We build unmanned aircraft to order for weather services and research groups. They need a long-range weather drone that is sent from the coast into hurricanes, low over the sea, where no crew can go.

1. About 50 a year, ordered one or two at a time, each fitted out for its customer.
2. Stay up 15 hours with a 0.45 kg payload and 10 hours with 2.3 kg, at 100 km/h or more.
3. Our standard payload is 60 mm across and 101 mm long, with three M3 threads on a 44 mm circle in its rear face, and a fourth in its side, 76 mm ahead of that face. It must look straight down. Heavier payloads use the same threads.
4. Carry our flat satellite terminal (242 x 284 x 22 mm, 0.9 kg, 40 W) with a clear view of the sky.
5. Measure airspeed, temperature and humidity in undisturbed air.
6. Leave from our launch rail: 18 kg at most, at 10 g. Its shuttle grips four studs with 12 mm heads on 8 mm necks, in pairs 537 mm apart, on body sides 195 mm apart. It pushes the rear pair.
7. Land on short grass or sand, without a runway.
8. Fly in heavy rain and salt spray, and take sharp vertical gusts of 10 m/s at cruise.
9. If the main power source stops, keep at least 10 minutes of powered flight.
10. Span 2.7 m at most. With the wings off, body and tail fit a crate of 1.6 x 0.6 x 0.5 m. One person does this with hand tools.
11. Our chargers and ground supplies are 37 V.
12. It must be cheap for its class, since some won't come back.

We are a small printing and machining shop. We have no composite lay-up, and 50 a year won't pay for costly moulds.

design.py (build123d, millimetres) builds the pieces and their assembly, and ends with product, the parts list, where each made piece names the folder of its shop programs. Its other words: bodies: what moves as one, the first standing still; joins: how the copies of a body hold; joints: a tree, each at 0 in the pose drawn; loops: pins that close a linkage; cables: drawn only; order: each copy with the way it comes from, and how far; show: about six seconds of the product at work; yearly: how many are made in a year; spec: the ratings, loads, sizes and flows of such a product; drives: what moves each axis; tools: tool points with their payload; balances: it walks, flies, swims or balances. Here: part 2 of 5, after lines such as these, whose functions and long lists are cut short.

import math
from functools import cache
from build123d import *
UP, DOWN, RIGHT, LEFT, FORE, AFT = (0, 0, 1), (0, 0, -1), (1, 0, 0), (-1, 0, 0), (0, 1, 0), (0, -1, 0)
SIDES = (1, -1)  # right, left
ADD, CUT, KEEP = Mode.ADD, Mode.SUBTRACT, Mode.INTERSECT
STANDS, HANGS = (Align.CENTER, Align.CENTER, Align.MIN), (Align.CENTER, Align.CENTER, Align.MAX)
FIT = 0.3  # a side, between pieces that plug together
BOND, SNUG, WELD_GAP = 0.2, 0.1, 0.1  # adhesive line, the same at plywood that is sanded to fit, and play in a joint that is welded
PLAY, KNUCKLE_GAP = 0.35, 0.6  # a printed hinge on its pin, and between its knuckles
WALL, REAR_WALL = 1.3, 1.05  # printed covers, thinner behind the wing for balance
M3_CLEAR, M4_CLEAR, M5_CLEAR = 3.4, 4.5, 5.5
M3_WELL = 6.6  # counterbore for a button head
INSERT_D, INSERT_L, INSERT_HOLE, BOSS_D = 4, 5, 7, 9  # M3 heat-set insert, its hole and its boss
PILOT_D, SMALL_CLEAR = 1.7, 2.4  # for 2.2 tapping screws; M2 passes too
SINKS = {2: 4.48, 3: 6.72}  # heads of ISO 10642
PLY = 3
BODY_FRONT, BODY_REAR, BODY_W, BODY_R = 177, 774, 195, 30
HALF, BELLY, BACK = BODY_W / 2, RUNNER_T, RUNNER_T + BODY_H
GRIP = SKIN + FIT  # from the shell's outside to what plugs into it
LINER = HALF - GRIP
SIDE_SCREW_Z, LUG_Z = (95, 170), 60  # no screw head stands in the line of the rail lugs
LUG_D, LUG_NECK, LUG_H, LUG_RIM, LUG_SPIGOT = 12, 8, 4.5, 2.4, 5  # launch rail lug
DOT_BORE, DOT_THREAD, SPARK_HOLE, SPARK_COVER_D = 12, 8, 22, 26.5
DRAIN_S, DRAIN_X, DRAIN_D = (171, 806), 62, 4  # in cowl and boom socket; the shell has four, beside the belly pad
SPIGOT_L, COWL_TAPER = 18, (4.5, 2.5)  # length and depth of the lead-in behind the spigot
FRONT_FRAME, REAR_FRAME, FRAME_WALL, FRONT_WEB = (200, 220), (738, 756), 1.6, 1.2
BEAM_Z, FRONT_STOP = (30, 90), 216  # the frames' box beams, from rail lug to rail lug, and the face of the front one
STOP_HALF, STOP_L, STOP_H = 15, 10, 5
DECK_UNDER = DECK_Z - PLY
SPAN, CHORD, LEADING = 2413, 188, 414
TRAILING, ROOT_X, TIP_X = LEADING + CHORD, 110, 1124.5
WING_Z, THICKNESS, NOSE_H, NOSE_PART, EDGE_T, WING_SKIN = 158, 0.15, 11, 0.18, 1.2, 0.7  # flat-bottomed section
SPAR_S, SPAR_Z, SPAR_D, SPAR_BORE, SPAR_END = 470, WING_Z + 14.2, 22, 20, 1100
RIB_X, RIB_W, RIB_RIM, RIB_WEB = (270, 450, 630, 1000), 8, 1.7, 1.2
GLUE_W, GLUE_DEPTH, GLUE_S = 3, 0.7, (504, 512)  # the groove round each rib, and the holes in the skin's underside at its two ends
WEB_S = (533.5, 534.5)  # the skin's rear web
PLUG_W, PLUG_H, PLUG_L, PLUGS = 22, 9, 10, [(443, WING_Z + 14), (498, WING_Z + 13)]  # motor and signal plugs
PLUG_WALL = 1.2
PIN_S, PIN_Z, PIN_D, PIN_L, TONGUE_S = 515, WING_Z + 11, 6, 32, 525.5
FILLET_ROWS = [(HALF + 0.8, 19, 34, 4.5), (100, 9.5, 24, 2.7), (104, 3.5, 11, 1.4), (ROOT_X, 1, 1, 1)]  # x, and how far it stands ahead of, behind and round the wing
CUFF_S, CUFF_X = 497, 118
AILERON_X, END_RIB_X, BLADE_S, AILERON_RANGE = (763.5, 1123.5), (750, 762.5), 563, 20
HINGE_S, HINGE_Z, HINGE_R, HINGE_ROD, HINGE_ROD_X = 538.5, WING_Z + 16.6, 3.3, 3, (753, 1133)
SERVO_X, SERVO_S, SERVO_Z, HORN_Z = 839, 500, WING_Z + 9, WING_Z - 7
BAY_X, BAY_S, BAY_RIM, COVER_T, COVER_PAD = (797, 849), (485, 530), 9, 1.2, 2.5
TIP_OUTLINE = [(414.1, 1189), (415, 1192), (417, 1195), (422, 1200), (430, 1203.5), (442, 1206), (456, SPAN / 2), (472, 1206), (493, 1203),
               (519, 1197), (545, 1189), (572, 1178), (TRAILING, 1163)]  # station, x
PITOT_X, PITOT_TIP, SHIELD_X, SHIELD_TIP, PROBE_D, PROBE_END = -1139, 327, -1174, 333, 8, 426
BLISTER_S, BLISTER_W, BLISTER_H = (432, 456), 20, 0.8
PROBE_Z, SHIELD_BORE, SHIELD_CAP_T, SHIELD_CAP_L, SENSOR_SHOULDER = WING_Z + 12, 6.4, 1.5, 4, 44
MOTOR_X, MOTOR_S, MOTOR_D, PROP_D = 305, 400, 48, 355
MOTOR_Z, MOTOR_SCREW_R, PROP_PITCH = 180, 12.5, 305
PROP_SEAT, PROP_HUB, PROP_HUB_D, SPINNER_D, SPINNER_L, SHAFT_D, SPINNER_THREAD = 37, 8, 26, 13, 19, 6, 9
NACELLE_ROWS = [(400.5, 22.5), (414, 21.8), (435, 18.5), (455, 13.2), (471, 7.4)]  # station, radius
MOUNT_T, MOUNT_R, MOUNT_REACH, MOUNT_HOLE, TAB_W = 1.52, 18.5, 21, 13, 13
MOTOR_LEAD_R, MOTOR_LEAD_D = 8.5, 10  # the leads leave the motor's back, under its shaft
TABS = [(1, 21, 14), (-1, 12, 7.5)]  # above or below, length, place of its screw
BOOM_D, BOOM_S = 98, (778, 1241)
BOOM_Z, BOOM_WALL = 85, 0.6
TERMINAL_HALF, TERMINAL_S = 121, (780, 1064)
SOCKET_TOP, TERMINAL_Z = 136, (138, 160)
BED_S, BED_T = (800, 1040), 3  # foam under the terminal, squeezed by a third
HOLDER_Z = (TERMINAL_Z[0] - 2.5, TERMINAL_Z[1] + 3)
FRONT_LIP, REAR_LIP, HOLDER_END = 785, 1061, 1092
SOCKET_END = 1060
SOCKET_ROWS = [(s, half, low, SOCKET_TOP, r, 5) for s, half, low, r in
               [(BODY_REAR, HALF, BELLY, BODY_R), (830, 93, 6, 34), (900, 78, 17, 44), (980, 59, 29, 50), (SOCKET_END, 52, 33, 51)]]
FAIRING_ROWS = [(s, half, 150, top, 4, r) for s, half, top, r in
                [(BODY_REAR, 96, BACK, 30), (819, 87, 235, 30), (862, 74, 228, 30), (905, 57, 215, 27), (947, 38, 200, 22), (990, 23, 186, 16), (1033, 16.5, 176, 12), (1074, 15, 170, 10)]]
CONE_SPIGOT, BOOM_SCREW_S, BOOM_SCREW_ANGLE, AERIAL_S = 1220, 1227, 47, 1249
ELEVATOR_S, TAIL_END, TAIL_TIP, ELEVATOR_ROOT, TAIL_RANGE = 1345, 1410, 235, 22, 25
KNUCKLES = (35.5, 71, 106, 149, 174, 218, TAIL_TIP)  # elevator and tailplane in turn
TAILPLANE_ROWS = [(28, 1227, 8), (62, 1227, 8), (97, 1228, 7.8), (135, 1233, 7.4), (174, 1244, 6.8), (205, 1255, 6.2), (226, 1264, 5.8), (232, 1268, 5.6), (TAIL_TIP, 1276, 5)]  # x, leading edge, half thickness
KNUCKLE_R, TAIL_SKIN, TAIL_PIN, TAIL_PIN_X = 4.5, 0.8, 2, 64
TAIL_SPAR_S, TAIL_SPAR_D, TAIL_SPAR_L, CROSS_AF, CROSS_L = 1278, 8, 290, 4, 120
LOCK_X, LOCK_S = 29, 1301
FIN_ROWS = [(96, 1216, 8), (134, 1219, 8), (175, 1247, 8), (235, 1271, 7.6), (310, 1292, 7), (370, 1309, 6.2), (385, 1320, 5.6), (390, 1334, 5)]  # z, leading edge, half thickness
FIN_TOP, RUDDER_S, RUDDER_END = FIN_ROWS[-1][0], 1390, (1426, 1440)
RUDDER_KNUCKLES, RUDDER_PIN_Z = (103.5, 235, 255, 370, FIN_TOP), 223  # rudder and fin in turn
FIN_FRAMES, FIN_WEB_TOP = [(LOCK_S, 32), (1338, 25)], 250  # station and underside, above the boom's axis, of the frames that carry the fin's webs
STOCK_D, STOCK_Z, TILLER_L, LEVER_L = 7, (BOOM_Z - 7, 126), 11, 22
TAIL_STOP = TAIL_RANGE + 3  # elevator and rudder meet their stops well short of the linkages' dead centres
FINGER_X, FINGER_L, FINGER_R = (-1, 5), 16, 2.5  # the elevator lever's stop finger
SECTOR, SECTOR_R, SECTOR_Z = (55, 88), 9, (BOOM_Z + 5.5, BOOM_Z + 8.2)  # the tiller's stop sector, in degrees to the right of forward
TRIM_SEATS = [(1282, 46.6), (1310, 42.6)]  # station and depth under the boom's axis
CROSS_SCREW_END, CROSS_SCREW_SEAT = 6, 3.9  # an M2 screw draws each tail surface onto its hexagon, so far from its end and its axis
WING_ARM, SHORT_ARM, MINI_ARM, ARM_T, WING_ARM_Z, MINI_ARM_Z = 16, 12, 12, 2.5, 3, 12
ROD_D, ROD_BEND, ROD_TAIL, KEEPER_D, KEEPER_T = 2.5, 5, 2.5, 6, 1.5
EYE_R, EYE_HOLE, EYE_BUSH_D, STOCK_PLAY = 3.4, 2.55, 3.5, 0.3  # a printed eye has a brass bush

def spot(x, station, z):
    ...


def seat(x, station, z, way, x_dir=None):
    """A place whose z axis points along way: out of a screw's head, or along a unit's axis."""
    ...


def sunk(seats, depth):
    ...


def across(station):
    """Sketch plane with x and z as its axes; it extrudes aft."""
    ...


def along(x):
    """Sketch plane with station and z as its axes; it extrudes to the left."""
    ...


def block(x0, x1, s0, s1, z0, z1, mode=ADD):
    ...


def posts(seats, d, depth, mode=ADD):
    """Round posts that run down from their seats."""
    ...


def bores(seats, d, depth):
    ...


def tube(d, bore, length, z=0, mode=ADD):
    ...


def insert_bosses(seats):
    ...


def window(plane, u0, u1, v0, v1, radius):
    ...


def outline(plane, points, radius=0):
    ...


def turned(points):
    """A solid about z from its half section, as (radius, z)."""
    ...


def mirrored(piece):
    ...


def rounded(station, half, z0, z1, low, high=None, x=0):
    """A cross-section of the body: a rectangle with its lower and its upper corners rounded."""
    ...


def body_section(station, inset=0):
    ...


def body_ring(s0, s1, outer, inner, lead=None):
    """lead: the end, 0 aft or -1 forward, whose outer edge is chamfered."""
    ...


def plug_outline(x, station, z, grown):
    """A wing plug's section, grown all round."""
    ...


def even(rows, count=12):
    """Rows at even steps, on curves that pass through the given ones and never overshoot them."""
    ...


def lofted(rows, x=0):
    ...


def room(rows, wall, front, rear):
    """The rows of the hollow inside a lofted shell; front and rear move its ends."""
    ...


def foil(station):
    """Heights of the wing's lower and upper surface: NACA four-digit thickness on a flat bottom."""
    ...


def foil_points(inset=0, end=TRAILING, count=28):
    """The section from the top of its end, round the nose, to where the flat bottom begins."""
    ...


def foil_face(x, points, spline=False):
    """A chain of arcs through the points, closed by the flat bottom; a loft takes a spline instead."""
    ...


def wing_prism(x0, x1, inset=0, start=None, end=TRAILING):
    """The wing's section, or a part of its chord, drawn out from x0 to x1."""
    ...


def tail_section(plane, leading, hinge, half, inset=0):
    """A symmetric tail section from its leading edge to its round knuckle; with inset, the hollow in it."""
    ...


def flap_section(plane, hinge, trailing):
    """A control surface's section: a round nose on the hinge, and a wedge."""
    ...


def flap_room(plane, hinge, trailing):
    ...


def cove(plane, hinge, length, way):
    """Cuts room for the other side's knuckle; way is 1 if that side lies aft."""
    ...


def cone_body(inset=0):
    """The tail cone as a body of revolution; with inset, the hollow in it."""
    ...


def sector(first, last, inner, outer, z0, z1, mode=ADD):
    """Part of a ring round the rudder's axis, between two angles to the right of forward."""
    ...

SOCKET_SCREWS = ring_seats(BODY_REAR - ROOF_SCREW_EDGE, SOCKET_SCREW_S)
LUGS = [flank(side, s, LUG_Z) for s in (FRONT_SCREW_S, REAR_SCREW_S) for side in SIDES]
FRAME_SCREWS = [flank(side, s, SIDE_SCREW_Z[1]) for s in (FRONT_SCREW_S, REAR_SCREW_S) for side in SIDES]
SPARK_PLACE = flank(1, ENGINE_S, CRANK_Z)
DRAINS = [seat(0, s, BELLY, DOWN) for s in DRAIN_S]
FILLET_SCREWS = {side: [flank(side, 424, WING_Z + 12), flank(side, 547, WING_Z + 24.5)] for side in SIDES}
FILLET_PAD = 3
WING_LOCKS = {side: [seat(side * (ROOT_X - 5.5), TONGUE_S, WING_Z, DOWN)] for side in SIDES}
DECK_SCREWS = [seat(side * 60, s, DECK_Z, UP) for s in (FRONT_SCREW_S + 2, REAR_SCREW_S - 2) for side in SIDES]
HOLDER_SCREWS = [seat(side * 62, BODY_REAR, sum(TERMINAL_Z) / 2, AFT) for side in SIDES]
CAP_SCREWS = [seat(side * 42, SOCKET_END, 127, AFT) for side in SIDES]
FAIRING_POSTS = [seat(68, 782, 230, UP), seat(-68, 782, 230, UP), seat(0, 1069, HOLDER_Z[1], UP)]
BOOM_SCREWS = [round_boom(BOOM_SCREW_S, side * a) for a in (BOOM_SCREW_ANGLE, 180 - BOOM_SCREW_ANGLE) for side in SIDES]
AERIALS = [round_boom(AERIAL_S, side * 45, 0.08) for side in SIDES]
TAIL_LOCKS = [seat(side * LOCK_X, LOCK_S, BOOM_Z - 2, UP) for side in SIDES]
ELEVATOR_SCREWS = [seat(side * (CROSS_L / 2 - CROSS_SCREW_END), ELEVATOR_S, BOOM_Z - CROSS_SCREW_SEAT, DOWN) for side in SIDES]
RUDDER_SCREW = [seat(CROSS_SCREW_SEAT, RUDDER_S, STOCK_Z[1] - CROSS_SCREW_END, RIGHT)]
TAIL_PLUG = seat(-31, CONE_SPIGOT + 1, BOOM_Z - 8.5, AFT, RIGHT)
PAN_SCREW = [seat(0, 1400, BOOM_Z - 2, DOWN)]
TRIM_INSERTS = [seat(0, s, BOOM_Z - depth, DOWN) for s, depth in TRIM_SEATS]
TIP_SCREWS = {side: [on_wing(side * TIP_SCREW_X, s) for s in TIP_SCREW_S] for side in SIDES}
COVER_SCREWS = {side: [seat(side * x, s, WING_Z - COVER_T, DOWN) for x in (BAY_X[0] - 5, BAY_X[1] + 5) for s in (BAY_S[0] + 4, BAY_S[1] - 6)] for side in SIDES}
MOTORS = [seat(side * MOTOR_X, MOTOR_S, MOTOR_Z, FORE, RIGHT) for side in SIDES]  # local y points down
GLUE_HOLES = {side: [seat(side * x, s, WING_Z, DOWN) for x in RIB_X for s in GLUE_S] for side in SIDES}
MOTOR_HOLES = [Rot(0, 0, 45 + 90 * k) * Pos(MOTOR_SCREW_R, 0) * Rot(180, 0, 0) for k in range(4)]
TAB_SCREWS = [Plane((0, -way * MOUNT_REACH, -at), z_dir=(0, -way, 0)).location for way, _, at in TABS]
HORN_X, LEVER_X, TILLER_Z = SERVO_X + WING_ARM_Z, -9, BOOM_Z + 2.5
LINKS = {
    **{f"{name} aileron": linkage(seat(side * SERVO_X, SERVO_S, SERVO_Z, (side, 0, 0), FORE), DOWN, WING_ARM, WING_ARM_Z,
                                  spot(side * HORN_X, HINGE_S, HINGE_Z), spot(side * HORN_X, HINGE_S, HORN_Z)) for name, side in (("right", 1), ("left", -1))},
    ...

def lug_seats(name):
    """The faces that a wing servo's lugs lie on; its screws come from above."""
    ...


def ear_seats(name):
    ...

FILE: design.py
# ---------------------------------------------------------------- rear body

def make_boom_socket():
    """The rear belly: it plugs into the shell, carries the boom in two collars, and beds the terminal."""
    top, axis = SOCKET_TOP, [seat(0, BODY_REAR - 2, BOOM_Z, FORE)]
    with BuildPart() as socket:
        add(lofted(SOCKET_ROWS))
        add(lofted(room(SOCKET_ROWS, REAR_WALL, 1, -3)), mode=CUT)
        for inset, mode in ((REAR_WALL / 2, ADD), (8, CUT)):  # a frame halfway between the collars
            extrude(rounded(*room(SOCKET_ROWS, inset, 0, 0)[2]), 1.6, dir=AFT, mode=mode)
        extrude(body_section(BODY_REAR - 1.6, GRIP), 1.6, dir=AFT)
        block(-HALF, HALF, BODY_REAR - 2, BODY_REAR, HOLDER_Z[1], BACK, CUT)
        add(body_ring(BODY_REAR - SPIGOT_L + 1, BODY_REAR, GRIP, GRIP + 1.8, -1))
        block(-STOP_HALF - 1, STOP_HALF + 1, REAR_FRAME[1], REAR_FRAME[1] + STOP_L + 1, BELLY, BELLY + 2 * STOP_H, CUT)
        posts(sunk(axis, 2), BOOM_D + 3.2, 28)
        posts([seat(0, SOCKET_END, BOOM_Z, AFT)], BOOM_D + 3.2, 16)
        bores([seat(0, BOOM_S[0], BOOM_Z, FORE)], BOOM_D + 2 * BOND, 300)
        bores(axis, BOOM_D - 8, 10)
        for side in SIDES:
            extrude(window(across(BODY_REAR - 2), side * 56, side * 86, 30, 126, 8), 4, dir=AFT, mode=CUT)  # the avionics bay's air
            extrude(window(Plane.XY, side * 6, side * 34, -898, -832, 8), 24, mode=CUT)  # and its outlets
            block(side * 63, side * 73, BODY_REAR - 10, 782, 223, 230)
            block(side * 63, side * 73, BODY_REAR - 10, BODY_REAR, 229, BACK - 2.6)
        extrude(window(Plane.XY.offset(top - 3), -82, -54, -830, -790, 6), 4, mode=CUT)  # the terminal's lead
        extrude(window(Plane.XY.offset(top - 3), -40, 40, -1000, -905, 20), 4, mode=CUT)
        extrude(window(Plane.XY.offset(top - 3), -60, 60, -892, -838, 20), 4, mode=CUT)
        bores(DRAINS[1:], DRAIN_D, 8)
        insert_bosses(sunk(SOCKET_SCREWS, GRIP) + HOLDER_SCREWS + CAP_SCREWS + FAIRING_POSTS[:2])
    return socket.part


def make_tail_boom():
    with BuildPart() as boom:
        posts([seat(0, BOOM_S[0], BOOM_Z, FORE)], BOOM_D, BOOM_S[1] - BOOM_S[0])
        bores([seat(0, BOOM_S[0], BOOM_Z, FORE)], BOOM_D - 2 * BOOM_WALL, BOOM_S[1] - BOOM_S[0])
        bores(sunk(BOOM_SCREWS, -1), M3_CLEAR, 4)
    return boom.part


def terminal_body(gap=0):
    with BuildPart() as slab:
        extrude(window(Plane.XY.offset(TERMINAL_Z[0]), -TERMINAL_HALF - gap, TERMINAL_HALF + gap, -TERMINAL_S[1] - gap, -TERMINAL_S[0] + gap, 8 + gap), TERMINAL_Z[1] - TERMINAL_Z[0])
    return slab.part


def make_terminal_pad():
    """Presses the terminal up against the holders' lips."""
    with BuildPart() as pad:
        extrude(window(Plane.XY, -40, 40, -10, 10, 3), BED_T)
    return pad.part


def make_front_holder():
    half, (z0, z1) = TERMINAL_HALF + 3, HOLDER_Z
    with BuildPart() as holder:
        extrude(window(Plane.XY.offset(z0), -half, half, -840, -BODY_REAR, 16), z1 - z0)
        block(-half, half, 808, 840, z0, z1, CUT)
        add(terminal_body(FIT), mode=CUT)
        block(-TERMINAL_HALF - FIT, TERMINAL_HALF + FIT, FRONT_LIP, 810, TERMINAL_Z[1] - 1, z1, CUT)
        block(-HALF - 0.5, HALF + 0.5, BODY_REAR, 810, z0, TERMINAL_Z[0], CUT)
        for x0, x1 in ((-108, -70), (-54, 54), (70, 108)):
            block(x0, x1, BODY_REAR + 1.6, TERMINAL_S[0], TERMINAL_Z[0] + 2, TERMINAL_Z[1] - 1, CUT)
        bores(sunk(HOLDER_SCREWS, -8), M3_WELL, 5)
        bores(sunk(HOLDER_SCREWS, -3), M3_CLEAR, 3)
    return holder.part


def make_rear_holder():
    half, (z0, z1) = TERMINAL_HALF + 2, HOLDER_Z
    with BuildPart() as plan:
        with BuildSketch(Plane.XY.offset(100)):
            with BuildLine():
                Polyline((0, -SOCKET_END), (half, -SOCKET_END), (half, -1066))
                ThreePointArc((half, -1066), (117, -1081), (106, -HOLDER_END))
                Polyline((106, -HOLDER_END), (31, -HOLDER_END), (19, -1074), (0, -1074))
                mirror(about=Plane.YZ)
            make_face()
        extrude(amount=80)
    with BuildPart() as pockets:  # open to the terminal, which bears on the middle and on a rib each side
        for side in SIDES:
            extrude(outline(Plane.XY.offset(z0), [(side * x, -s) for x, s in ((33, 1063), (120.5, 1063), (120, 1070), (115, 1080), (105, 1090.5), (33, 1090.5))]), z1 - z0, dir=UP)
            block(side * 76, side * 78, SOCKET_END, HOLDER_END, z0, z1, CUT)
        extrude(outline(along(0), [(1063, z0 + 2.2), (1063, z1 - 2.7), (1066.8, z1 - 2.7), (1090.5, z0 + 11.6), (1090.5, z0 + 7.7), (1068.6, z0 + 2.2)]), half, both=True, mode=KEEP)
    with BuildPart() as holder:
        extrude(outline(along(0), [(SOCKET_END, z0), (SOCKET_END, z1 - 3), (REAR_LIP, z1), (1065, z1), (HOLDER_END, z0 + 12.5), (HOLDER_END, z0 + 6.5), (1066, z0)]), half, both=True)
        add(plan.part, mode=KEEP)
        add(pockets.part, mode=CUT)
        block(-15, 15, REAR_LIP, 1074, z0 + 16.5, z1)
        block(-50, 50, SOCKET_END, SOCKET_END + 5, 121, z0 + 1)
        add(terminal_body(FIT), mode=CUT)
        bores([seat(0, SOCKET_END, BOOM_Z, FORE)], BOOM_D + 0.6, 40)
        bores(sunk(CAP_SCREWS, -5), M3_WELL, 2)
        bores(sunk(CAP_SCREWS, -3), M3_CLEAR, 3)
        bores(FAIRING_POSTS[2:], INSERT_D, INSERT_HOLE)
    return holder.part


def make_rear_fairing():
    """Nylon under a paint without metal pigment, so that the terminal sees the sky through it."""
    with BuildPart() as hollow:
        add(lofted(room(FAIRING_ROWS, REAR_WALL, -0.5, -WALL)))
        posts(sunk(FAIRING_POSTS, -14), BOSS_D + 1, 14, CUT)
        for side in SIDES:  # ribs on the free front edges
            extrude(outline(across(BODY_REAR - 1), [(side * x, z) for x, z in ((HALF, 150), (90, 150), (84, 208), (75, 226), (75, BACK), (HALF, BACK))]), 3.5, dir=AFT, mode=CUT)
    with BuildPart() as fairing:
        add(lofted(FAIRING_ROWS))
        add(hollow.part, mode=CUT)
        split(bisect_by=Plane.XY.offset(TERMINAL_Z[1] + FIT), keep=Keep.TOP)
        block(-HALF, HALF, BODY_REAR, FRONT_LIP + 0.3, 150, HOLDER_Z[1] + FIT, CUT)
        block(-HALF, HALF, SOCKET_END - 0.3, HOLDER_END, 150, HOLDER_Z[1], CUT)
        bores(sunk(FAIRING_POSTS, -14), M3_WELL, 11)
        bores(sunk(FAIRING_POSTS, -3), M3_CLEAR, 3)
    return fairing.part


# ---------------------------------------------------------------- wing

CELL = WING_SKIN + BOND  # what is bonded inside the skin stands so far in from its outside
CELL_END = WEB_S[0] - BOND
SKIN_CELLS = [(None, WEB_S[0]), (WEB_S[1], 596)]
LEAD_HOLE, LEAD_HOLE_Z, BAY_R = 12, WING_Z + 13, 4
NOTCH_S, NOTCH_R = WEB_S[1] + 0.05, 3.5


@cache
def make_right_wing_skin():
    with BuildPart() as skin:
        add(wing_prism(ROOT_X, TIP_X))
        for start, end in SKIN_CELLS:
            add(wing_prism(ROOT_X, TIP_X, WING_SKIN, start, end), mode=CUT)
        extrude(window(Plane.XY.offset(WING_Z - 1), END_RIB_X[0], TIP_X + 20, -TRAILING - 20, -NOTCH_S, NOTCH_R), 30, mode=CUT)
        extrude(window(Plane.XY.offset(WING_Z), *BAY_X, -BAY_S[1], -BAY_S[0], BAY_R), 2, both=True, mode=CUT)
        bores(sunk(COVER_SCREWS[1], COVER_T - 1) + GLUE_HOLES[1], SMALL_CLEAR, 3)
        bores(sunk(TIP_SCREWS[1], -1), M3_CLEAR, 3)
        bores([seat(MOTOR_X, LEADING - 1, LEAD_HOLE_Z, FORE)], LEAD_HOLE, 10)
    return skin.part


def make_left_wing_skin():
    return mirrored(make_right_wing_skin())


RIB_HOLES = [(441, WING_Z + 13.5, 18), (SPAR_S, SPAR_Z, SPAR_D + 2 * BOND), (497, WING_Z + 13.5, 17), (519, WING_Z + 11.5, 14)]  # station, height, diameter


def rib_holes(x0, x1):
    for station, z, d in RIB_HOLES:
        bores([seat(x1, station, z, RIGHT)], d, x1 - x0)


def make_wing_rib():
    """Bonded on the spar while all ribs lie on one flat table, and slid into the skin dry.
    Epoxy is then injected at one hole of the skin until it has run round the groove and shows at the other."""
    half = RIB_W / 2
    with BuildPart() as groove:
        add(wing_prism(-GLUE_W / 2, GLUE_W / 2))
        add(wing_prism(-GLUE_W / 2, GLUE_W / 2, CELL + GLUE_DEPTH, end=CELL_END - GLUE_DEPTH), mode=CUT)
        block(-half, half, GLUE_S[0] + 2, GLUE_S[1] - 2, WING_Z - 1, WING_Z + 5, CUT)  # the dam between the holes
    with BuildPart() as rib:
        add(wing_prism(-half, half, CELL, end=CELL_END))
        ends = rib.edges().group_by(Axis.X)
        chamfer(ends[0] + ends[-1], 0.6)
        for x0, x1 in ((-half, -RIB_WEB / 2), (RIB_WEB / 2, half)):
            add(wing_prism(x0, x1, CELL + RIB_RIM, end=CELL_END - RIB_RIM), mode=CUT)
        posts([seat(half, SPAR_S, SPAR_Z, RIGHT)], SPAR_D + 2.6, RIB_W)
        add(groove.part, mode=CUT)
        rib_holes(-half, half)
    return rib.part


def plug_seats(x0, x1, grown, mode):
    for station, z in PLUGS:
        extrude(plug_outline(x1, station, z, grown), x1 - x0, mode=mode)


@cache
def make_right_root_rib():
    inner = ROOT_X + 12
    with BuildPart() as pockets:  # ahead of the spar and behind it
        add(wing_prism(ROOT_X + 3, inner, CELL + RIB_RIM, end=PIN_S - 4.5))
        posts([seat(inner, SPAR_S, SPAR_Z, RIGHT)], SPAR_D + 6, 12, CUT)
    with BuildPart() as rib:
        add(wing_prism(ROOT_X, inner, CELL, end=CELL_END))
        add(pockets.part, mode=CUT)
        block(ROOT_X - 10, ROOT_X, TONGUE_S - 5.5, TONGUE_S + 5.5, WING_Z + 3, WING_Z + 13)
        chamfer(rib.faces().sort_by(Axis.X)[0].edges(), 0.8)
        bores([seat(inner, SPAR_S, SPAR_Z, RIGHT)], SPAR_D + 2 * BOND, 12)
        bores([seat(inner, PIN_S, PIN_Z, RIGHT)], PIN_D + BOND, 12)
        plug_seats(HALF + 1, ROOT_X, BOND + PLUG_WALL, ADD)  # snouts, which carry the plugs through the root fairing
        plug_seats(HALF, inner, BOND, CUT)
        bores(sunk(WING_LOCKS[1], 3), INSERT_D, INSERT_HOLE)
    return rib.part


def make_left_root_rib():
    return mirrored(make_right_root_rib())


@cache
def root_fairing():
    points, sections = foil_points(count=16), []
    for x, ahead, behind, around in FILLET_ROWS:
        grown = [(LEADING - ahead + (s - LEADING) * (CHORD + ahead + behind) / CHORD, z + around * k) for (s, z), k in zip(points, [1] * 13 + [0.8, 0.6, 0.3, 0, -0.2, -0.4, -0.6, -0.8, -0.9, -1, -1, -1])]
        sections.append(foil_face(x, grown, spline=True))
    with BuildPart() as hollow:  # open to the fuselage, and solid round the pin, the tongue and the front screw
        add(wing_prism(HALF, ROOT_X - 1.6, 0.6, None, TRAILING - 10))
        block(HALF, ROOT_X, PLUGS[1][0] + PLUG_W / 2 - 2, TONGUE_S + 8, BELLY, BACK, CUT)
        block(HALF, ROOT_X, LEADING, PLUGS[0][0] - PLUG_W / 2 + 2, BELLY, BACK, CUT)
    with BuildPart() as fairing:
        loft(sections)
        extrude(sections[0], FILLET_ROWS[0][0] - HALF, dir=LEFT)
        add(hollow.part, mode=CUT)
        add(wing_prism(ROOT_X - 3, CUFF_X, -1.2, CUFF_S, TRAILING))
        block(ROOT_X - 3, CUFF_X, TRAILING - 1, TRAILING + 1.4, WING_Z - 1.2, WING_Z + 2.8)
        add(wing_prism(ROOT_X, CUFF_X, -FIT, None, TRAILING), mode=CUT)
        block(ROOT_X, CUFF_X, TRAILING - 1, TRAILING + FIT, WING_Z - FIT, WING_Z + 2, CUT)
        posts(sunk(FILLET_SCREWS[1][1:], -FILLET_PAD), BOSS_D, FILLET_PAD)
        posts(sunk(WING_LOCKS[1], -4), BOSS_D + 1, 6)
        bores(sunk(FILLET_SCREWS[1], -FILLET_PAD - 12), M3_WELL, 12)
        bores(sunk(FILLET_SCREWS[1], -FILLET_PAD), M3_CLEAR, FILLET_PAD)
        bores([seat(ROOT_X, SPAR_S, SPAR_Z, RIGHT)], SPAR_BORE + 0.5, ROOT_X - HALF)
        bores([seat(ROOT_X, PIN_S, PIN_Z, RIGHT)], PIN_D + 0.3, ROOT_X - HALF)
        plug_seats(HALF, ROOT_X, BOND + PLUG_WALL + FIT, CUT)
        block(ROOT_X - 10.5, ROOT_X, TONGUE_S - 5.5 - FIT, TONGUE_S + 5.5 + FIT, WING_Z + 3, WING_Z + 13 + FIT, CUT)
        bores(sunk(WING_LOCKS[1], -6), M3_WELL, 6)
        bores(WING_LOCKS[1], M3_CLEAR, 3)
    return fairing.part


def make_right_root_fairing():
    with BuildPart() as fairing:
        add(root_fairing())
        bores(sunk([SPARK_PLACE], -12), SPARK_COVER_D + 1, 12)  # the way to the spark plug
    return fairing.part


def make_left_root_fairing():
    return mirrored(root_fairing())


@cache
def make_right_servo_frame():
    x0, x1, web = BAY_X[0] - BAY_RIM, BAY_X[1] + BAY_RIM, 3
    with BuildPart() as frame:
        add(wing_prism(x0, x1, CELL, end=CELL_END))
        block(x0 + web, x1 - web, LEADING, BAY_S[0] - 2.5, WING_Z, WING_Z + 30, CUT)
        block(x0 + web, x1 - web, LEADING, TRAILING, WING_Z + 7, WING_Z + 30, CUT)
        posts([seat(x1, SPAR_S, SPAR_Z, RIGHT)], SPAR_D + 3, x1 - x0)  # sleeve on the spar
        extrude(window(Plane.XY.offset(WING_Z), *BAY_X, -BAY_S[1], -BAY_S[0], BAY_R), 8, mode=CUT)
        rib_holes(x0, x0 + web)
        rib_holes(x1 - web, x1)
        bores([seat(x1, SPAR_S, SPAR_Z, RIGHT)], SPAR_D + 2 * BOND, x1 - x0)
        bores(COVER_SCREWS[1], PILOT_D, 9)
    return frame.part


def make_left_servo_frame():
    return mirrored(make_right_servo_frame())


@cache
def make_right_servo_cover():
    with BuildPart() as cover:
        extrude(window(Plane.XY.offset(WING_Z), BAY_X[0] - BAY_RIM, BAY_X[1] + BAY_RIM, -BAY_S[1] - 1, -BAY_S[0] + 2, 4), -COVER_T)
        extrude(window(Plane.XY.offset(WING_Z), BAY_X[0] + FIT, BAY_X[1] - FIT, -BAY_S[1] + FIT, -BAY_S[0] - FIT, BAY_R), COVER_PAD)
        posts(lug_seats("right aileron"), 5.4, SERVO_Z - 1 - WING_Z)
        bores(lug_seats("right aileron"), PILOT_D, 6.5)
        extrude(window(Plane.XY.offset(WING_Z), HORN_X - 1, HORN_X + ARM_T + 1, -SERVO_S - 12, -SERVO_S + 12, 1.5), COVER_PAD, both=True, mode=CUT)
        bores(COVER_SCREWS[1], SMALL_CLEAR, COVER_T)
    return cover.part


def make_left_servo_cover():
    return mirrored(make_right_servo_cover())


@cache
def make_right_end_rib():
    """Closes the skin's cut beside the aileron and holds the hinge rod."""
    x0, x1 = END_RIB_X
    with BuildPart() as rib:
        add(wing_prism(x0 + BOND, x1, 0, WEB_S[1] + 0.15))
        chamfer(rib.edges().filter_by(Axis.Z).group_by(Axis.Y)[-1].sort_by(Axis.X)[0], 2.4)
        add(wing_prism(x0 - 10, x0 + 1, CELL, WEB_S[1] + 3.5, 590))
        add(wing_prism(x0 - 10, x1 - 1.6, CELL + 1.2, 545, 580), mode=CUT)
        bores([seat(x1, HINGE_S, HINGE_Z, RIGHT)], HINGE_ROD + BOND, x1 - HINGE_ROD_X[0])
    return rib.part


def make_left_end_rib():
    return mirrored(make_right_end_rib())


BLADE_HOLLOW = 595


@cache
def make_right_aileron_spar():
    """The aileron's front: hinge, horn and the bevel that is its hard stop. Its ribs run on into the blade."""
    x0, x1 = AILERON_X
    top, bevel = foil(BLADE_S)[1], math.radians(AILERON_RANGE + 4)
    chin = (HINGE_S - HINGE_R * math.cos(bevel), HINGE_Z - HINGE_R * math.sin(bevel))
    heel = chin[0] + (chin[1] - WING_Z) * math.tan(bevel)
    crown = (HINGE_S + HINGE_R * math.sin(math.radians(12)), HINGE_Z + HINGE_R * math.cos(math.radians(12)))
    ribs = [x0, x0 + 77, x0 + 170, x0 + 264, x1 - 5]
    with BuildPart() as spar:
        with BuildSketch(along(x1)):
            with BuildLine():
                ThreePointArc(chin, (HINGE_S - HINGE_R * math.sqrt(0.5), HINGE_Z + HINGE_R * math.sqrt(0.5)), crown)
                Polyline(crown, (BLADE_S, top), (BLADE_S, WING_Z), (heel, WING_Z), chin)
            make_face()
        extrude(amount=x1 - x0)
        add(wing_prism(x0, x1, CELL, BLADE_S, BLADE_HOLLOW - 1))
        for a, b in zip(ribs, ribs[1:]):
            extrude(outline(along(b), [(HINGE_S - 2.1, HINGE_Z - 0.6), (HINGE_S - 1.6, HINGE_Z + 1.6), (HINGE_S + 0.4, HINGE_Z + 2.2), (BLADE_S - 3, top - 0.3), (BLADE_S - 1, top - 1.7), (BLADE_S + 5, top - 3),
                                       (BLADE_S + 5, top), (TRAILING, top), (TRAILING, WING_Z), (BLADE_S + 5, WING_Z), (BLADE_S + 5, WING_Z + 1.9), (BLADE_S - 1, WING_Z + 1.9), (BLADE_S - 3, WING_Z + 1), (heel + 0.7, WING_Z + 1)]), b - a - 5, mode=CUT)
        with BuildSketch(along(HORN_X + ARM_T)):
            Polygon((heel, WING_Z + 0.5), (heel + 0.4, WING_Z - 1), (HINGE_S, HORN_Z + 3), (HINGE_S + 1, HORN_Z - 3), (BLADE_S - 3, WING_Z), (BLADE_S - 3, WING_Z + 0.5), align=None)
            with Locations((HINGE_S, HORN_Z)):
                Circle(EYE_R)
                Circle((EYE_BUSH_D + BOND) / 2, mode=CUT)
        extrude(amount=ARM_T)
        bores([seat(x1, HINGE_S, HINGE_Z, RIGHT)], HINGE_ROD + PLAY, x1 - x0)
    return spar.part


def make_left_aileron_spar():
    return mirrored(make_right_aileron_spar())


def make_aileron_blade():
    length = AILERON_X[1] - AILERON_X[0]
    with BuildPart() as blade:
        add(wing_prism(-length / 2, length / 2, 0, BLADE_S + BOND))
        add(wing_prism(-length / 2, length / 2, WING_SKIN, BLADE_S, BLADE_HOLLOW), mode=CUT)
    return blade.part


def tip_section(x0, station, x1, low, high):
    with BuildSketch(across(station)) as sketch:
        with BuildLine():
            nose = x1 - 0.6 * (high - low) - 1
            Polyline((nose, high), (x0, high), (x0, low), (nose, low))
            Bezier((nose, low), (nose + (x1 - nose) * 4 / 3, low), (nose + (x1 - nose) * 4 / 3, high), (nose, high))
        make_face()
    return sketch.sketch.face()


@cache
def make_right_tip_cap():
    inner, rows = TIP_X - 16, [(s, x, *foil(s)) for s, x in TIP_OUTLINE]
    with BuildPart() as hollow:
        loft([tip_section(TIP_X + 1.5, s, x - 1.5, low + 1.1, high - 1.2) for s, x, low, high in even(rows[2:-1])])
        posts([seat(HINGE_ROD_X[1] + 2, HINGE_S, HINGE_Z, RIGHT)], 9, 12, CUT)
    with BuildPart() as mouth:
        add(wing_prism(inner, TIP_X + 2, CELL + 1.6, end=WEB_S[0] - 2))
        posts(sunk(TIP_SCREWS[1], CELL), BOSS_D, INSERT_HOLE, CUT)
    with BuildPart() as cap:
        loft([tip_section(TIP_X, *row) for row in even(rows, 26)])
        add(wing_prism(inner, TIP_X + 1, WING_SKIN + FIT, end=WEB_S[0] - FIT))
        add(hollow.part, mode=CUT)
        add(mouth.part, mode=CUT)
        bores(sunk(TIP_SCREWS[1], -1), INSERT_D, INSERT_HOLE + CELL + 1)
        bores([seat(TIP_X, HINGE_S, HINGE_Z, LEFT)], HINGE_ROD + FIT, HINGE_ROD_X[1] - TIP_X + 0.5)
    return cap.part


PROBES = [seat(x, PROBE_END, PROBE_Z, FORE, RIGHT) for x in (PITOT_X, SHIELD_X)]  # local y points down
SENSOR_X, SENSOR_S, SENSOR_Z = -1152, 476, WING_Z + 4
HOSE_Z = SENSOR_Z + 5


def make_left_tip_cap():
    x, (front, rear) = (PITOT_X + SHIELD_X) / 2, BLISTER_S
    with BuildPart() as blister:  # over the sensor's hoses; it runs out to a point
        add(wing_prism(SHIELD_X, PITOT_X, -BLISTER_H))
        add(wing_prism(SHIELD_X, PITOT_X, 0.6, end=WEB_S[0]), mode=CUT)
        extrude(outline(Plane.XY.offset(PROBE_Z), [(x - BLISTER_W / 2, -front), (x + BLISTER_W / 2, -front), (x, -rear)], 2.5), 30, dir=UP, mode=KEEP)
    with BuildPart() as cap:
        add(mirrored(make_right_tip_cap()))
        with Locations(*PROBES):
            add(turned([(0, -2), (6.2, -2), (6.2, 10), (5, 20), (0, 20)]))
        add(blister.part)
        block(SENSOR_X - 14, SENSOR_X + 14, SENSOR_S - 12, SENSOR_S + 12, WING_Z + 0.6, SENSOR_Z)
        bores(sunk(PROBES, -21), PROBE_D + 2 * BOND, 21)
        bores(PROBES, PROBE_D - 0.6, 3)
    return cap.part


PITOT_L, SHIELD_L = PROBE_END - PITOT_TIP, PROBE_END - SHIELD_TIP - SHIELD_CAP_T
VENT_D, SHIELD_PLUG = 2.5, SHIELD_BORE - 0.1
SHIELD_VENTS = [Plane((side * PROBE_D / 2, 0, SHIELD_L - back), z_dir=(side, 0, 0)).location for back in (6, 34, 40) for side in SIDES]
SHIELD_DRAIN = Plane((0, PROBE_D / 2, SENSOR_SHOULDER + VENT_D / 2), z_dir=FORE).location

def make_humidity_probe():
    """A radiation shield round the temperature and humidity sensor. Its nose is shut, and drops fly past the vents in its sides:
    the suction behind the nose draws air in at the rear ones, forward over the sensor and out at the front ones. It drains underneath."""
    with BuildPart() as probe:
        tube(PROBE_D, SHIELD_BORE, SHIELD_L)
        bores([*SHIELD_VENTS, SHIELD_DRAIN], VENT_D, 2)
    return probe.part


SHIELD_CAP = [(SHIELD_PLUG / 2 - 0.3, -SHIELD_CAP_L), (SHIELD_PLUG / 2, 0.3 - SHIELD_CAP_L), (SHIELD_PLUG / 2, 0), (PROBE_D / 2, 0), (PROBE_D / 2, SHIELD_CAP_T)]


def make_probe_cap():
    return turned([(0, -SHIELD_CAP_L), *SHIELD_CAP, (0, SHIELD_CAP_T)])


def make_nacelle():
    """On the motor's axes: z forward from its mounting face, y down."""
    def pod(rows):
        with BuildPart() as solid:
            with BuildSketch(Plane.YZ):
                with BuildLine():
                    points = [(r, MOTOR_S - s) for s, r in rows]
                    Spline(*points)
                    Polyline(points[-1], (0, points[-1][1] - 3), (0, points[0][1]), points[0])
                make_face()
            revolve(axis=Axis.Z)
        return solid.part

    with BuildPart() as hollow:
        add(pod([(s + 4 * (k == 0), r - 2) for k, (s, r) in enumerate(NACELLE_ROWS[:-1])]))
        add(MOTORS[0].inverse() * wing_prism(MOTOR_X - 30, MOTOR_X + 30, -2), mode=CUT)  # leaves the saddle that is bonded to the wing
        for way in SIDES:
            with Locations((0, -way * (MOUNT_REACH - 3.5), 0)):
                Box(3 * TAB_W, 10, TABS[0][1] + 2, align=HANGS, mode=CUT)
    with BuildPart() as nacelle:
        add(pod(NACELLE_ROWS))
        add(hollow.part, mode=CUT)
        bores([Pos()], 2 * MOUNT_R + 0.6, MOUNT_T)
        bores([Pos()], 24, 5)
        bores([Pos(hole.position) for hole in MOTOR_HOLES], M3_WELL + 0.4, 5)
        for way, length, _ in TABS:
            with Locations((0, -way * (MOUNT_REACH - MOUNT_T + 3), 0)):
                Box(TAB_W + 2 * FIT, 6, length + 0.3, align=HANGS, mode=CUT)
            with Locations((0, -way * (MOUNT_REACH - 2.5), 0)):
                Box(TAB_W + 2 * FIT, 5, 2 * MOUNT_T + 0.3, align=HANGS, mode=CUT)
        bores(sunk(TAB_SCREWS, MOUNT_T), INSERT_D, INSERT_HOLE + 1)
        add(MOTORS[0].inverse() * wing_prism(MOTOR_X - 30, MOTOR_X + 30, -BOND), mode=CUT)
        bores([Pos(0, MOTOR_LEAD_R)], MOTOR_LEAD_D, 24)  # passes the motor's plug, and keeps its leads off the skin's edge
        with Locations((0, MOTOR_Z - WING_Z, MOTOR_S - LEADING - 6)):
            Box(40, 20, 30, align=HANGS, mode=CUT)  # the chin ends square under the wing
    return nacelle.part


def make_motor_mount():
    outer, inner = 2 * MOUNT_T, MOUNT_T
    with BuildPart() as mount:
        tube(2 * MOUNT_R, MOUNT_HOLE, -MOUNT_T)
        for way, length, _ in TABS:
            start = MOUNT_REACH - outer
            with BuildSketch(Plane.YZ):
                with BuildLine():
                    Polyline((-way * start, 0), (-way * 12, 0), (-way * 12, -inner), (-way * start, -inner))
                    RadiusArc((-way * start, 0), (-way * MOUNT_REACH, -outer), -way * outer)
                    RadiusArc((-way * start, -inner), (-way * (MOUNT_REACH - inner), -outer), -way * inner)
                    Polyline((-way * MOUNT_REACH, -outer), (-way * MOUNT_REACH, -length), (-way * (MOUNT_REACH - inner), -length), (-way * (MOUNT_REACH - inner), -outer))
                make_face()
            extrude(amount=TAB_W / 2, both=True)
        bores([Pos(hole.position) for hole in MOTOR_HOLES] + TAB_SCREWS, M3_CLEAR, MOUNT_T)
        with BuildSketch():
            with Locations((0, MOTOR_LEAD_R / 2)):
                SlotCenterToCenter(MOTOR_LEAD_R, MOTOR_LEAD_D, 90)
        extrude(amount=-MOUNT_T, mode=CUT)
    return mount.part


SPINNER_TIP, SPINNER_BAR, SPINNER_BAR_Z = 4, 2.5, 14
SPINNER_NOSE = [(SPINNER_D / 2, 5), (5.7, 11), (SPINNER_TIP * math.sin(math.radians(65)), SPINNER_L - SPINNER_TIP * (1 - math.cos(math.radians(65))))]  # radius, height: the ogive


def make_spinner():
    """The propeller nut, M6, with a cross hole for a tommy bar."""
    with BuildPart() as spinner:
        with BuildSketch(Plane.XZ):
            with BuildLine():
                Polyline((0, SPINNER_L), (0, 0), (SPINNER_D / 2, 0), SPINNER_NOSE[0])
                ThreePointArc(*SPINNER_NOSE)
                RadiusArc(SPINNER_NOSE[-1], (0, SPINNER_L), -SPINNER_TIP)
            make_face()
        revolve(axis=Axis.Z)
        tube(SHAFT_D, 0, SPINNER_THREAD, mode=CUT)
        tube(SHAFT_D - 1, 0, SPINNER_THREAD + 2, mode=CUT)
        bores([Plane((SPINNER_D / 2, 0, SPINNER_BAR_Z), z_dir=RIGHT).location], SPINNER_BAR, SPINNER_D)
    return spinner.part


# ---------------------------------------------------------------- tail

def level(z):
    """Sketch plane with station and x as its axes; it extrudes upward."""
    return Plane((0, 0, z), x_dir=AFT, z_dir=UP)


def tail_plane(x):
    return Plane((x, 0, BOOM_Z), x_dir=AFT, z_dir=LEFT)


@cache
def cone_shell():
    """The whole tail cone, before it is parted at the tailplane's level."""
    spigot, front = BOOM_D - 2 * BOOM_WALL - 2 * FIT, [seat(0, CONE_SPIGOT, BOOM_Z, FORE)]
    stock = [seat(0, RUDDER_S, BOOM_Z + 20, UP)]
    with BuildPart() as hollow:
        add(cone_body(REAR_WALL))
        block(-20, 20, RUDDER_S + 5.5, TAIL_END + 5, 60, 110, CUT)
        posts([place * Pos(0, 0, 50) for place in TAIL_LOCKS], BOSS_D + 0.6, 100, CUT)
        posts(stock, STOCK_D + 3.5, 10.5, CUT)
        posts(sunk(stock, 20.3), STOCK_D + 3.5, 20, CUT)
        posts(sunk(AERIALS, -2), 13, 5.5, CUT)
        for side in SIDES:
            posts([seat(side * 38, TAIL_SPAR_S, BOOM_Z, (-side, 0, 0))], TAIL_SPAR_D + 4, 12, CUT)
        for place in lug_seats("elevator") + ear_seats("rudder"):
            posts([place], 6, 45, CUT)
        for place, way in zip(ear_seats("rudder"), SIDES):  # gussets on the rudder servo's posts
            x, station, top = place.position.X, -place.position.Y, place.position.Z - 2
            block(x - 0.8, x + 0.8, *sorted((station, station + way * 11)), 30, top, CUT)
            block(x, 50, station - 0.8, station + 0.8, 30, top, CUT)
        for station, high in FIN_FRAMES:
            block(-50, 50, station - 1, station + 1, BOOM_Z + high, BOOM_Z + 60, CUT)
    with BuildPart() as cone:
        add(cone_body())
        add(hollow.part, mode=CUT)
        with Locations(*front):
            add(turned([(spigot / 2 - 1.5, 0), (spigot / 2 - 0.6, 0), (spigot / 2, -0.6), (spigot / 2, CONE_SPIGOT - BOOM_S[1]), (spigot / 2 + 0.6, CONE_SPIGOT - BOOM_S[1]),
                        (spigot / 2 + 0.6, CONE_SPIGOT - BOOM_S[1] - 2), (spigot / 2 - 1.5, CONE_SPIGOT - BOOM_S[1] - 2)]))
        insert_bosses(sunk(BOOM_SCREWS, BOOM_WALL + FIT + 0.3))
        bores(sunk(BOOM_SCREWS, -1), INSERT_D, 4)
        bores([seat(60, TAIL_SPAR_S, BOOM_Z, RIGHT)], TAIL_SPAR_D + FIT, 120)
        bores([seat(60, ELEVATOR_S, BOOM_Z, RIGHT)], CROSS_AF + 1.6, 120)
        for side in SIDES:
            block(side * (LOCK_X - 6.3), side * 60, LOCK_S - 6 - FIT, LOCK_S + 6 + FIT, BOOM_Z - 2, BOOM_Z + 2, CUT)
        bores(stock, STOCK_D + STOCK_PLAY, 27.2)
    return cone.part


def make_tail_cone():
    """The cone's upper half, with the fin."""
    with BuildPart() as hollow:
        loft([tail_section(level(z), leading + 2, RUDDER_S, half, TAIL_SKIN) for z, leading, half in even(FIN_ROWS[:-1])])
        for station, _ in FIN_FRAMES:
            block(-10, 10, station - 1, station + 1, BOOM_Z, FIN_WEB_TOP, CUT)
    with BuildPart() as fin:
        loft([tail_section(level(z), leading, RUDDER_S, half) for z, leading, half in even(FIN_ROWS, 16)])
        add(hollow.part, mode=CUT)
        add(cone_body(REAR_WALL / 2), mode=CUT)
        bores([seat(0, 1200, BOOM_Z, FORE)], BOOM_D + 0.6, BOOM_S[1] - 1200 + 0.3)
        for z0, z1 in zip(RUDDER_KNUCKLES[::2], RUDDER_KNUCKLES[1::2]):
            low = z0 - (20 if z0 == RUDDER_KNUCKLES[0] else KNUCKLE_GAP)
            cove(level(low), RUDDER_S, z1 + KNUCKLE_GAP - low, 1)
        bores([seat(0, RUDDER_S, FIN_TOP, UP)], TAIL_PIN + BOND, FIN_TOP - RUDDER_PIN_Z)
    with BuildPart() as stops:  # for the tiller's sector
        sector(SECTOR[0] - TAIL_STOP - 20, SECTOR[0] - TAIL_STOP, STOCK_D / 2 + 1.5, SECTOR_R + 1, SECTOR_Z[0], BOOM_Z + 25)
        sector(SECTOR[1] + TAIL_STOP, SECTOR[1] + TAIL_STOP + 40, STOCK_D / 2 + 1.5, SECTOR_R + 1, SECTOR_Z[0], BOOM_Z + 25)
        add(cone_body(REAR_WALL / 2), mode=KEEP)
    with BuildPart() as cone:
        add(cone_shell())
        split(bisect_by=Plane.XY.offset(BOOM_Z), keep=Keep.TOP)
        add(stops.part)
        add(fin.part)
        bores([seat(0, s, BOOM_Z + 52, UP) for s in (1275, 1315, 1355)], 8, 28)  # lets the powder out of the fin
        bores(sunk(TAIL_LOCKS, -50), M3_WELL, 43)
        bores(sunk(TAIL_LOCKS, -7), M3_CLEAR, 7)
        bores(sunk(AERIALS, -3), 11, 3.7)
        bores(AERIALS, 6.3, 5)
        bores(PAN_SCREW, PILOT_D, 8)
        extrude(window(Plane.XY.offset(BOOM_Z + 15), -36, -32, -1294, -1284, 1.9), 30, mode=CUT)  # breather
    return cone.part


def make_tail_pan():
    """The cone's lower half, in which both servos and their linkages are built up.
    Two inserts underneath take the trim weights that balance a heavy payload, 0.65 kg at the full 2.3 kg"""
    seats = lug_seats("elevator") + ear_seats("rudder")
    rear, front, outer = (place.position for place in seats[:3])
    plug = TAIL_PLUG.position
    with BuildPart() as webs:  # between the elevator servo's posts, and a shelf for the tail's plug
        block(rear.X - 0.8, rear.X + 0.8, -front.Y, -rear.Y, 30, rear.Z - 4.6)
        block(rear.X, outer.X, -outer.Y - 0.8, -outer.Y + 0.8, 30, rear.Z - 4.6)
        block(-50, plug.X + PLUG_W / 2, -plug.Y, -plug.Y + PLUG_L, plug.Z - PLUG_H / 2 - 2.5, plug.Z - PLUG_H / 2)
        posts([seat(0, CONE_SPIGOT, BOOM_Z, FORE)], BOOM_D - 3, 50, KEEP)
    swing, drop = (FINGER_L * way(math.radians(TAIL_STOP)) for way in (math.sin, math.cos))
    with BuildPart() as stops:  # for the elevator lever's finger, and a keel between the trim weights' bosses
        for way in SIDES:
            block(*FINGER_X, *sorted(ELEVATOR_S + way * (swing + FINGER_R + thick) for thick in (0, 7)), 30, BOOM_Z - drop + 2)
        block(-1, 1, TRIM_SEATS[0][0], TRIM_SEATS[1][0], 30, BOOM_Z - TRIM_SEATS[0][1] + INSERT_HOLE + 2)
        add(cone_body(REAR_WALL / 2), mode=KEEP)
    with BuildPart() as pan:
        add(cone_shell())
        split(bisect_by=Plane.XY.offset(BOOM_Z), keep=Keep.BOTTOM)
        for place in seats:
            reach = math.sqrt((BOOM_D / 2 - 2.2) ** 2 - (abs(place.position.X) + 3) ** 2) - BOOM_Z + place.position.Z
            if -place.position.Y < BOOM_S[1]:
                posts([place], 6, reach)
        add(webs.part)
        add(stops.part)
        posts(TRIM_INSERTS, BOSS_D, INSERT_HOLE + 1.5)
        bores(TRIM_INSERTS, INSERT_D, INSERT_HOLE)
        bores(seats, PILOT_D, 7)
        bores(TAIL_LOCKS, INSERT_D, INSERT_HOLE)
        bores(sunk(PAN_SCREW, -12), 4.8, 12)
        bores(PAN_SCREW, SMALL_CLEAR, 2)
        bores([seat(0, 1270, BOOM_Z - 40, UP)], DRAIN_D, 12)
    return pan.part


def make_tailplane():
    """The same piece serves both sides."""
    with BuildPart() as hollow:
        loft([tail_section(tail_plane(x), leading, ELEVATOR_S, half, TAIL_SKIN) for x, leading, half in even(TAILPLANE_ROWS[:-1])])
        posts([seat(TAIL_SPAR_L / 2 + 2, TAIL_SPAR_S, BOOM_Z, RIGHT)], TAIL_SPAR_D + 2.2, TAIL_SPAR_L / 2, CUT)
        for x in (50, 100, TAIL_SPAR_L / 2):
            block(x - 1 - 20 * (x == 50), x + 1, TAIL_SPAR_S - 7, LOCK_S + 7 if x == 50 else TAIL_SPAR_S + 7, BOOM_Z - 10, BOOM_Z + 10, CUT)
    with BuildPart() as tailplane:
        loft([tail_section(tail_plane(x), leading, ELEVATOR_S, half) for x, leading, half in even(TAILPLANE_ROWS, 16)])
        add(hollow.part, mode=CUT)
        add(cone_body(-0.3), mode=CUT)
        bores([seat(0, 1200, BOOM_Z, FORE)], BOOM_D + 0.8, BOOM_S[1] - 1200 + 0.3)
        block(LOCK_X - 6, 48, LOCK_S - 6, LOCK_S + 6, BOOM_Z - 2, BOOM_Z + 2)
        for x0, x1 in zip(KNUCKLES[::2], KNUCKLES[1::2]):
            cove(tail_plane(x1 + KNUCKLE_GAP), ELEVATOR_S, x1 - x0 + (20 if x0 == KNUCKLES[0] else 2 * KNUCKLE_GAP), 1)
        bores([seat(TAIL_SPAR_L / 2 + 0.5, TAIL_SPAR_S, BOOM_Z, RIGHT)], TAIL_SPAR_D + FIT, TAIL_SPAR_L / 2)
        bores([seat(TAIL_TIP, ELEVATOR_S, BOOM_Z, RIGHT)], TAIL_PIN + BOND, TAIL_TIP - TAIL_PIN_X)
        bores(sunk(TAIL_LOCKS[:1], -4), M3_CLEAR, 4)
    return tailplane.part


def hexagon(plane, station, flats):
    with BuildSketch(plane) as sketch:
        with Locations((station, 0)):
            RegularPolygon(flats / 2, 6, major_radius=False)
    return sketch.sketch


def cross_screw_hole(seats):
    bores(sunk(seats, -2), SINKS[2], 2)
    with Locations(*seats):
        CounterSinkHole(SMALL_CLEAR / 2, SINKS[2] / 2, 7, counter_sink_angle=90)


@cache
def make_right_elevator():
    """The joiner's hexagon drives it, and a screw takes up the play."""
    root = KNUCKLES[0]
    with BuildPart() as elevator:
        extrude(flap_section(tail_plane(TAIL_TIP), ELEVATOR_S, TAIL_END), TAIL_TIP - ELEVATOR_ROOT, dir=LEFT)
        extrude(flap_room(tail_plane(TAIL_TIP - 1.2), ELEVATOR_S, TAIL_END), TAIL_TIP - root - 2.4, dir=LEFT, mode=CUT)
        extrude(flap_room(tail_plane(root), ELEVATOR_S, TAIL_END), root, dir=LEFT, mode=CUT)
        extrude(window(tail_plane(root + 2), ELEVATOR_S + 9, ELEVATOR_S + 21, -2, 2, 1.9), 3, mode=CUT)  # lets the powder out through the root rib
        extrude(outline(Plane.XY, [(0, -1330), (root, -1330), (root, -ELEVATOR_S), (ELEVATOR_ROOT + 2, -1377), (ELEVATOR_ROOT, -1383), (0, -1383)]), 100, dir=UP, mode=CUT)
        for x0, x1 in zip(KNUCKLES[1::2], KNUCKLES[2::2]):
            cove(tail_plane(x1), ELEVATOR_S, x1 - x0, -1)
        extrude(hexagon(tail_plane(CROSS_L / 2 + 0.3), ELEVATOR_S, CROSS_AF + BOND), 30, mode=CUT)
        bores([seat(TAIL_TIP, ELEVATOR_S, BOOM_Z, RIGHT)], TAIL_PIN + PLAY, TAIL_TIP - TAIL_PIN_X + 1)
        cross_screw_hole(ELEVATOR_SCREWS[:1])
    return elevator.part


def make_left_elevator():
    return mirrored(make_right_elevator())


def make_elevator_joiner():
    with BuildPart() as joiner:
        extrude(hexagon(tail_plane(0), ELEVATOR_S, CROSS_AF), CROSS_L / 2, both=True)
        bores(ELEVATOR_SCREWS, 2, 2 * CROSS_SCREW_SEAT)
    return joiner.part


def arm_plate(plane, length, hub, eye=EYE_HOLE):
    """A lever along x: a hub, and an eye for the pushrod."""
    with BuildSketch(plane) as sketch:
        Circle(hub / 2)
        with Locations((length, 0)):
            Circle(EYE_R)
        Polygon((0, hub / 2 - 0.3), (0, 0.3 - hub / 2), (length, 0.2 - EYE_R), (length, EYE_R - 0.2), align=None)
        with Locations((length, 0)):
            Circle(eye / 2, mode=CUT)
    return sketch.sketch


def make_elevator_lever():
    with BuildPart() as lever:
        extrude(arm_plate(Plane(spot(LEVER_X, ELEVATOR_S, BOOM_Z), x_dir=DOWN, z_dir=LEFT), LEVER_L, 11, EYE_BUSH_D + BOND), ARM_T)
        posts([seat(LEVER_X + 15, ELEVATOR_S, BOOM_Z, RIGHT)], 9, 24)
        with BuildSketch(tail_plane(FINGER_X[1])):
            with Locations((ELEVATOR_S, -FINGER_L / 2)):
                SlotCenterToCenter(FINGER_L, 2 * FINGER_R, 90)
        extrude(amount=FINGER_X[1] - FINGER_X[0])
        extrude(hexagon(tail_plane(LEVER_X + 15), ELEVATOR_S, CROSS_AF + BOND), 24, mode=CUT)
    return lever.part


def make_elevator_pin():
    with BuildPart() as pin:
        tube(TAIL_PIN, 0, TAIL_TIP - TAIL_PIN_X)
    return pin.part


def make_rudder_pin():
    with BuildPart() as pin:
        tube(TAIL_PIN, 0, FIN_TOP - RUDDER_PIN_Z)
    return pin.part


def make_rudder():
    foot = RUDDER_KNUCKLES[0]
    ends = list(zip((foot, FIN_TOP), RUDDER_END))
    with BuildPart() as rudder:
        loft([flap_section(level(z), RUDDER_S, trailing) for z, trailing in ends])
        loft([flap_room(level(z - 1.2), RUDDER_S, trailing) for z, trailing in ends], mode=CUT)
        for z0, z1 in zip(RUDDER_KNUCKLES[1::2], RUDDER_KNUCKLES[2::2]):
            cove(level(z0), RUDDER_S, z1 - z0, -1)
        extrude(hexagon(level(foot), RUDDER_S, CROSS_AF + BOND), STOCK_Z[1] + 1 - foot, mode=CUT)
        cross_screw_hole(RUDDER_SCREW)
        bores([seat(0, RUDDER_S, FIN_TOP, UP)], TAIL_PIN + PLAY, FIN_TOP - RUDDER_PIN_Z + 1)
    return rudder.part


def make_rudder_stock():
    with BuildPart() as stock:
        extrude(hexagon(level(STOCK_Z[0]), RUDDER_S, CROSS_AF), STOCK_Z[1] - STOCK_Z[0])
        bores(RUDDER_SCREW, 2, 2 * CROSS_SCREW_SEAT)
    return stock.part


def make_tiller():
    """Bonded on the rudder's stock; it turns in both halves of the cone."""
    top = RUDDER_KNUCKLES[0] - FIT
    with BuildPart() as tiller:
        posts([seat(0, RUDDER_S, top, UP)], STOCK_D, top - STOCK_Z[0])
        posts([seat(0, RUDDER_S, BOOM_Z, DOWN)], STOCK_D + 2, 9.1)  # its shoulders lie between the two journals
        sector(*SECTOR, STOCK_D / 2, SECTOR_R, TILLER_Z, SECTOR_Z[1])
        extrude(arm_plate(Plane(spot(0, RUDDER_S, TILLER_Z), x_dir=(-1, 1, 0), z_dir=UP), TILLER_L, STOCK_D + 1, EYE_BUSH_D + BOND), ARM_T)
        extrude(hexagon(level(STOCK_Z[0]), RUDDER_S, CROSS_AF + BOND), top - STOCK_Z[0], mode=CUT)
    return tiller.part


def pushrod(length):
    """Spring wire with both ends bent the same way; x runs from eye to eye, z = 0 is the inner face of the arms."""
    high = ARM_T + ROD_BEND
    with BuildPart() as rod:
        with BuildLine(Plane.XZ):
            FilletPolyline((0, -ROD_TAIL), (0, high), (length, high), (length, -ROD_TAIL), radius=ROD_BEND)
        with BuildSketch(Plane.XY.offset(-ROD_TAIL)):
            Circle(ROD_D / 2)
        sweep()
    return rod.part


def make_aileron_pushrod():
    return pushrod(LINKS["right aileron"]["length"])


def make_elevator_pushrod():
    return pushrod(LINKS["elevator"]["length"])


def make_rudder_pushrod():
    return pushrod(LINKS["rudder"]["length"])


def make_throttle_pushrod():
    return pushrod(LINKS["throttle"]["length"])


# ---------------------------------------------------------------- chassis

RIB_OFF, RIB_T = 44, 2  # the frames' upright ribs, which tie the beams to deck and ring, and carry the battery


def frame_ring(s0, s1, web, face, wall):
    """What both frames share: a ring, a web, ledges for the deck, and bosses for the screws and rail lugs. The web and a face plate are the flanges of a box beam,
    which backs the tanks' pad and leads their weight to the lugs. web and face are the stations at which these two plates begin."""
    def here(seats):
        return [place for place in seats if s0 < -place.position.Y < s1]

    (z0, z1), half, front, rear = BEAM_Z, LINER - 1, min(web, face), max(web, face) + wall
    with BuildPart() as frame:
        extrude(body_section(web, GRIP + 1.2), wall, dir=AFT)
        block(-half, half, face, face + wall, z0, z1)
        for z in (z0, LUG_Z - wall / 2, z1 - wall):
            block(-half, half, front, rear, z, z + wall)
        for side in SIDES:
            block(side * (RIB_OFF - RIB_T / 2), side * (RIB_OFF + RIB_T / 2), front, rear, BELLY + GRIP + 1, DECK_UNDER)
            block(side * RIB_OFF, side * half, s0, s1, DECK_UNDER - 2, DECK_UNDER)
            bores([seat(side * 20, (front + rear) / 2, z1, UP)], 6, z1 - z0)  # these let the powder out of the beam
            bores([seat(side * 72, face, (LUG_Z + z) / 2, FORE) for z in BEAM_Z], 8, wall)
        add(body_ring(s0, s1, GRIP, GRIP + FRAME_WALL, 0))
        posts(sunk(here(LUGS), GRIP), LUG_NECK + 6, LUG_SPIGOT + INSERT_HOLE)
        bores(here(LUGS), LUG_NECK + 0.1, LUG_SPIGOT)
        bores(sunk(here(LUGS), LUG_SPIGOT), INSERT_D, INSERT_HOLE)
        insert_bosses(sunk(here(FRAME_SCREWS), GRIP) + sunk(here(DECK_SCREWS), PLY))
    return frame.part
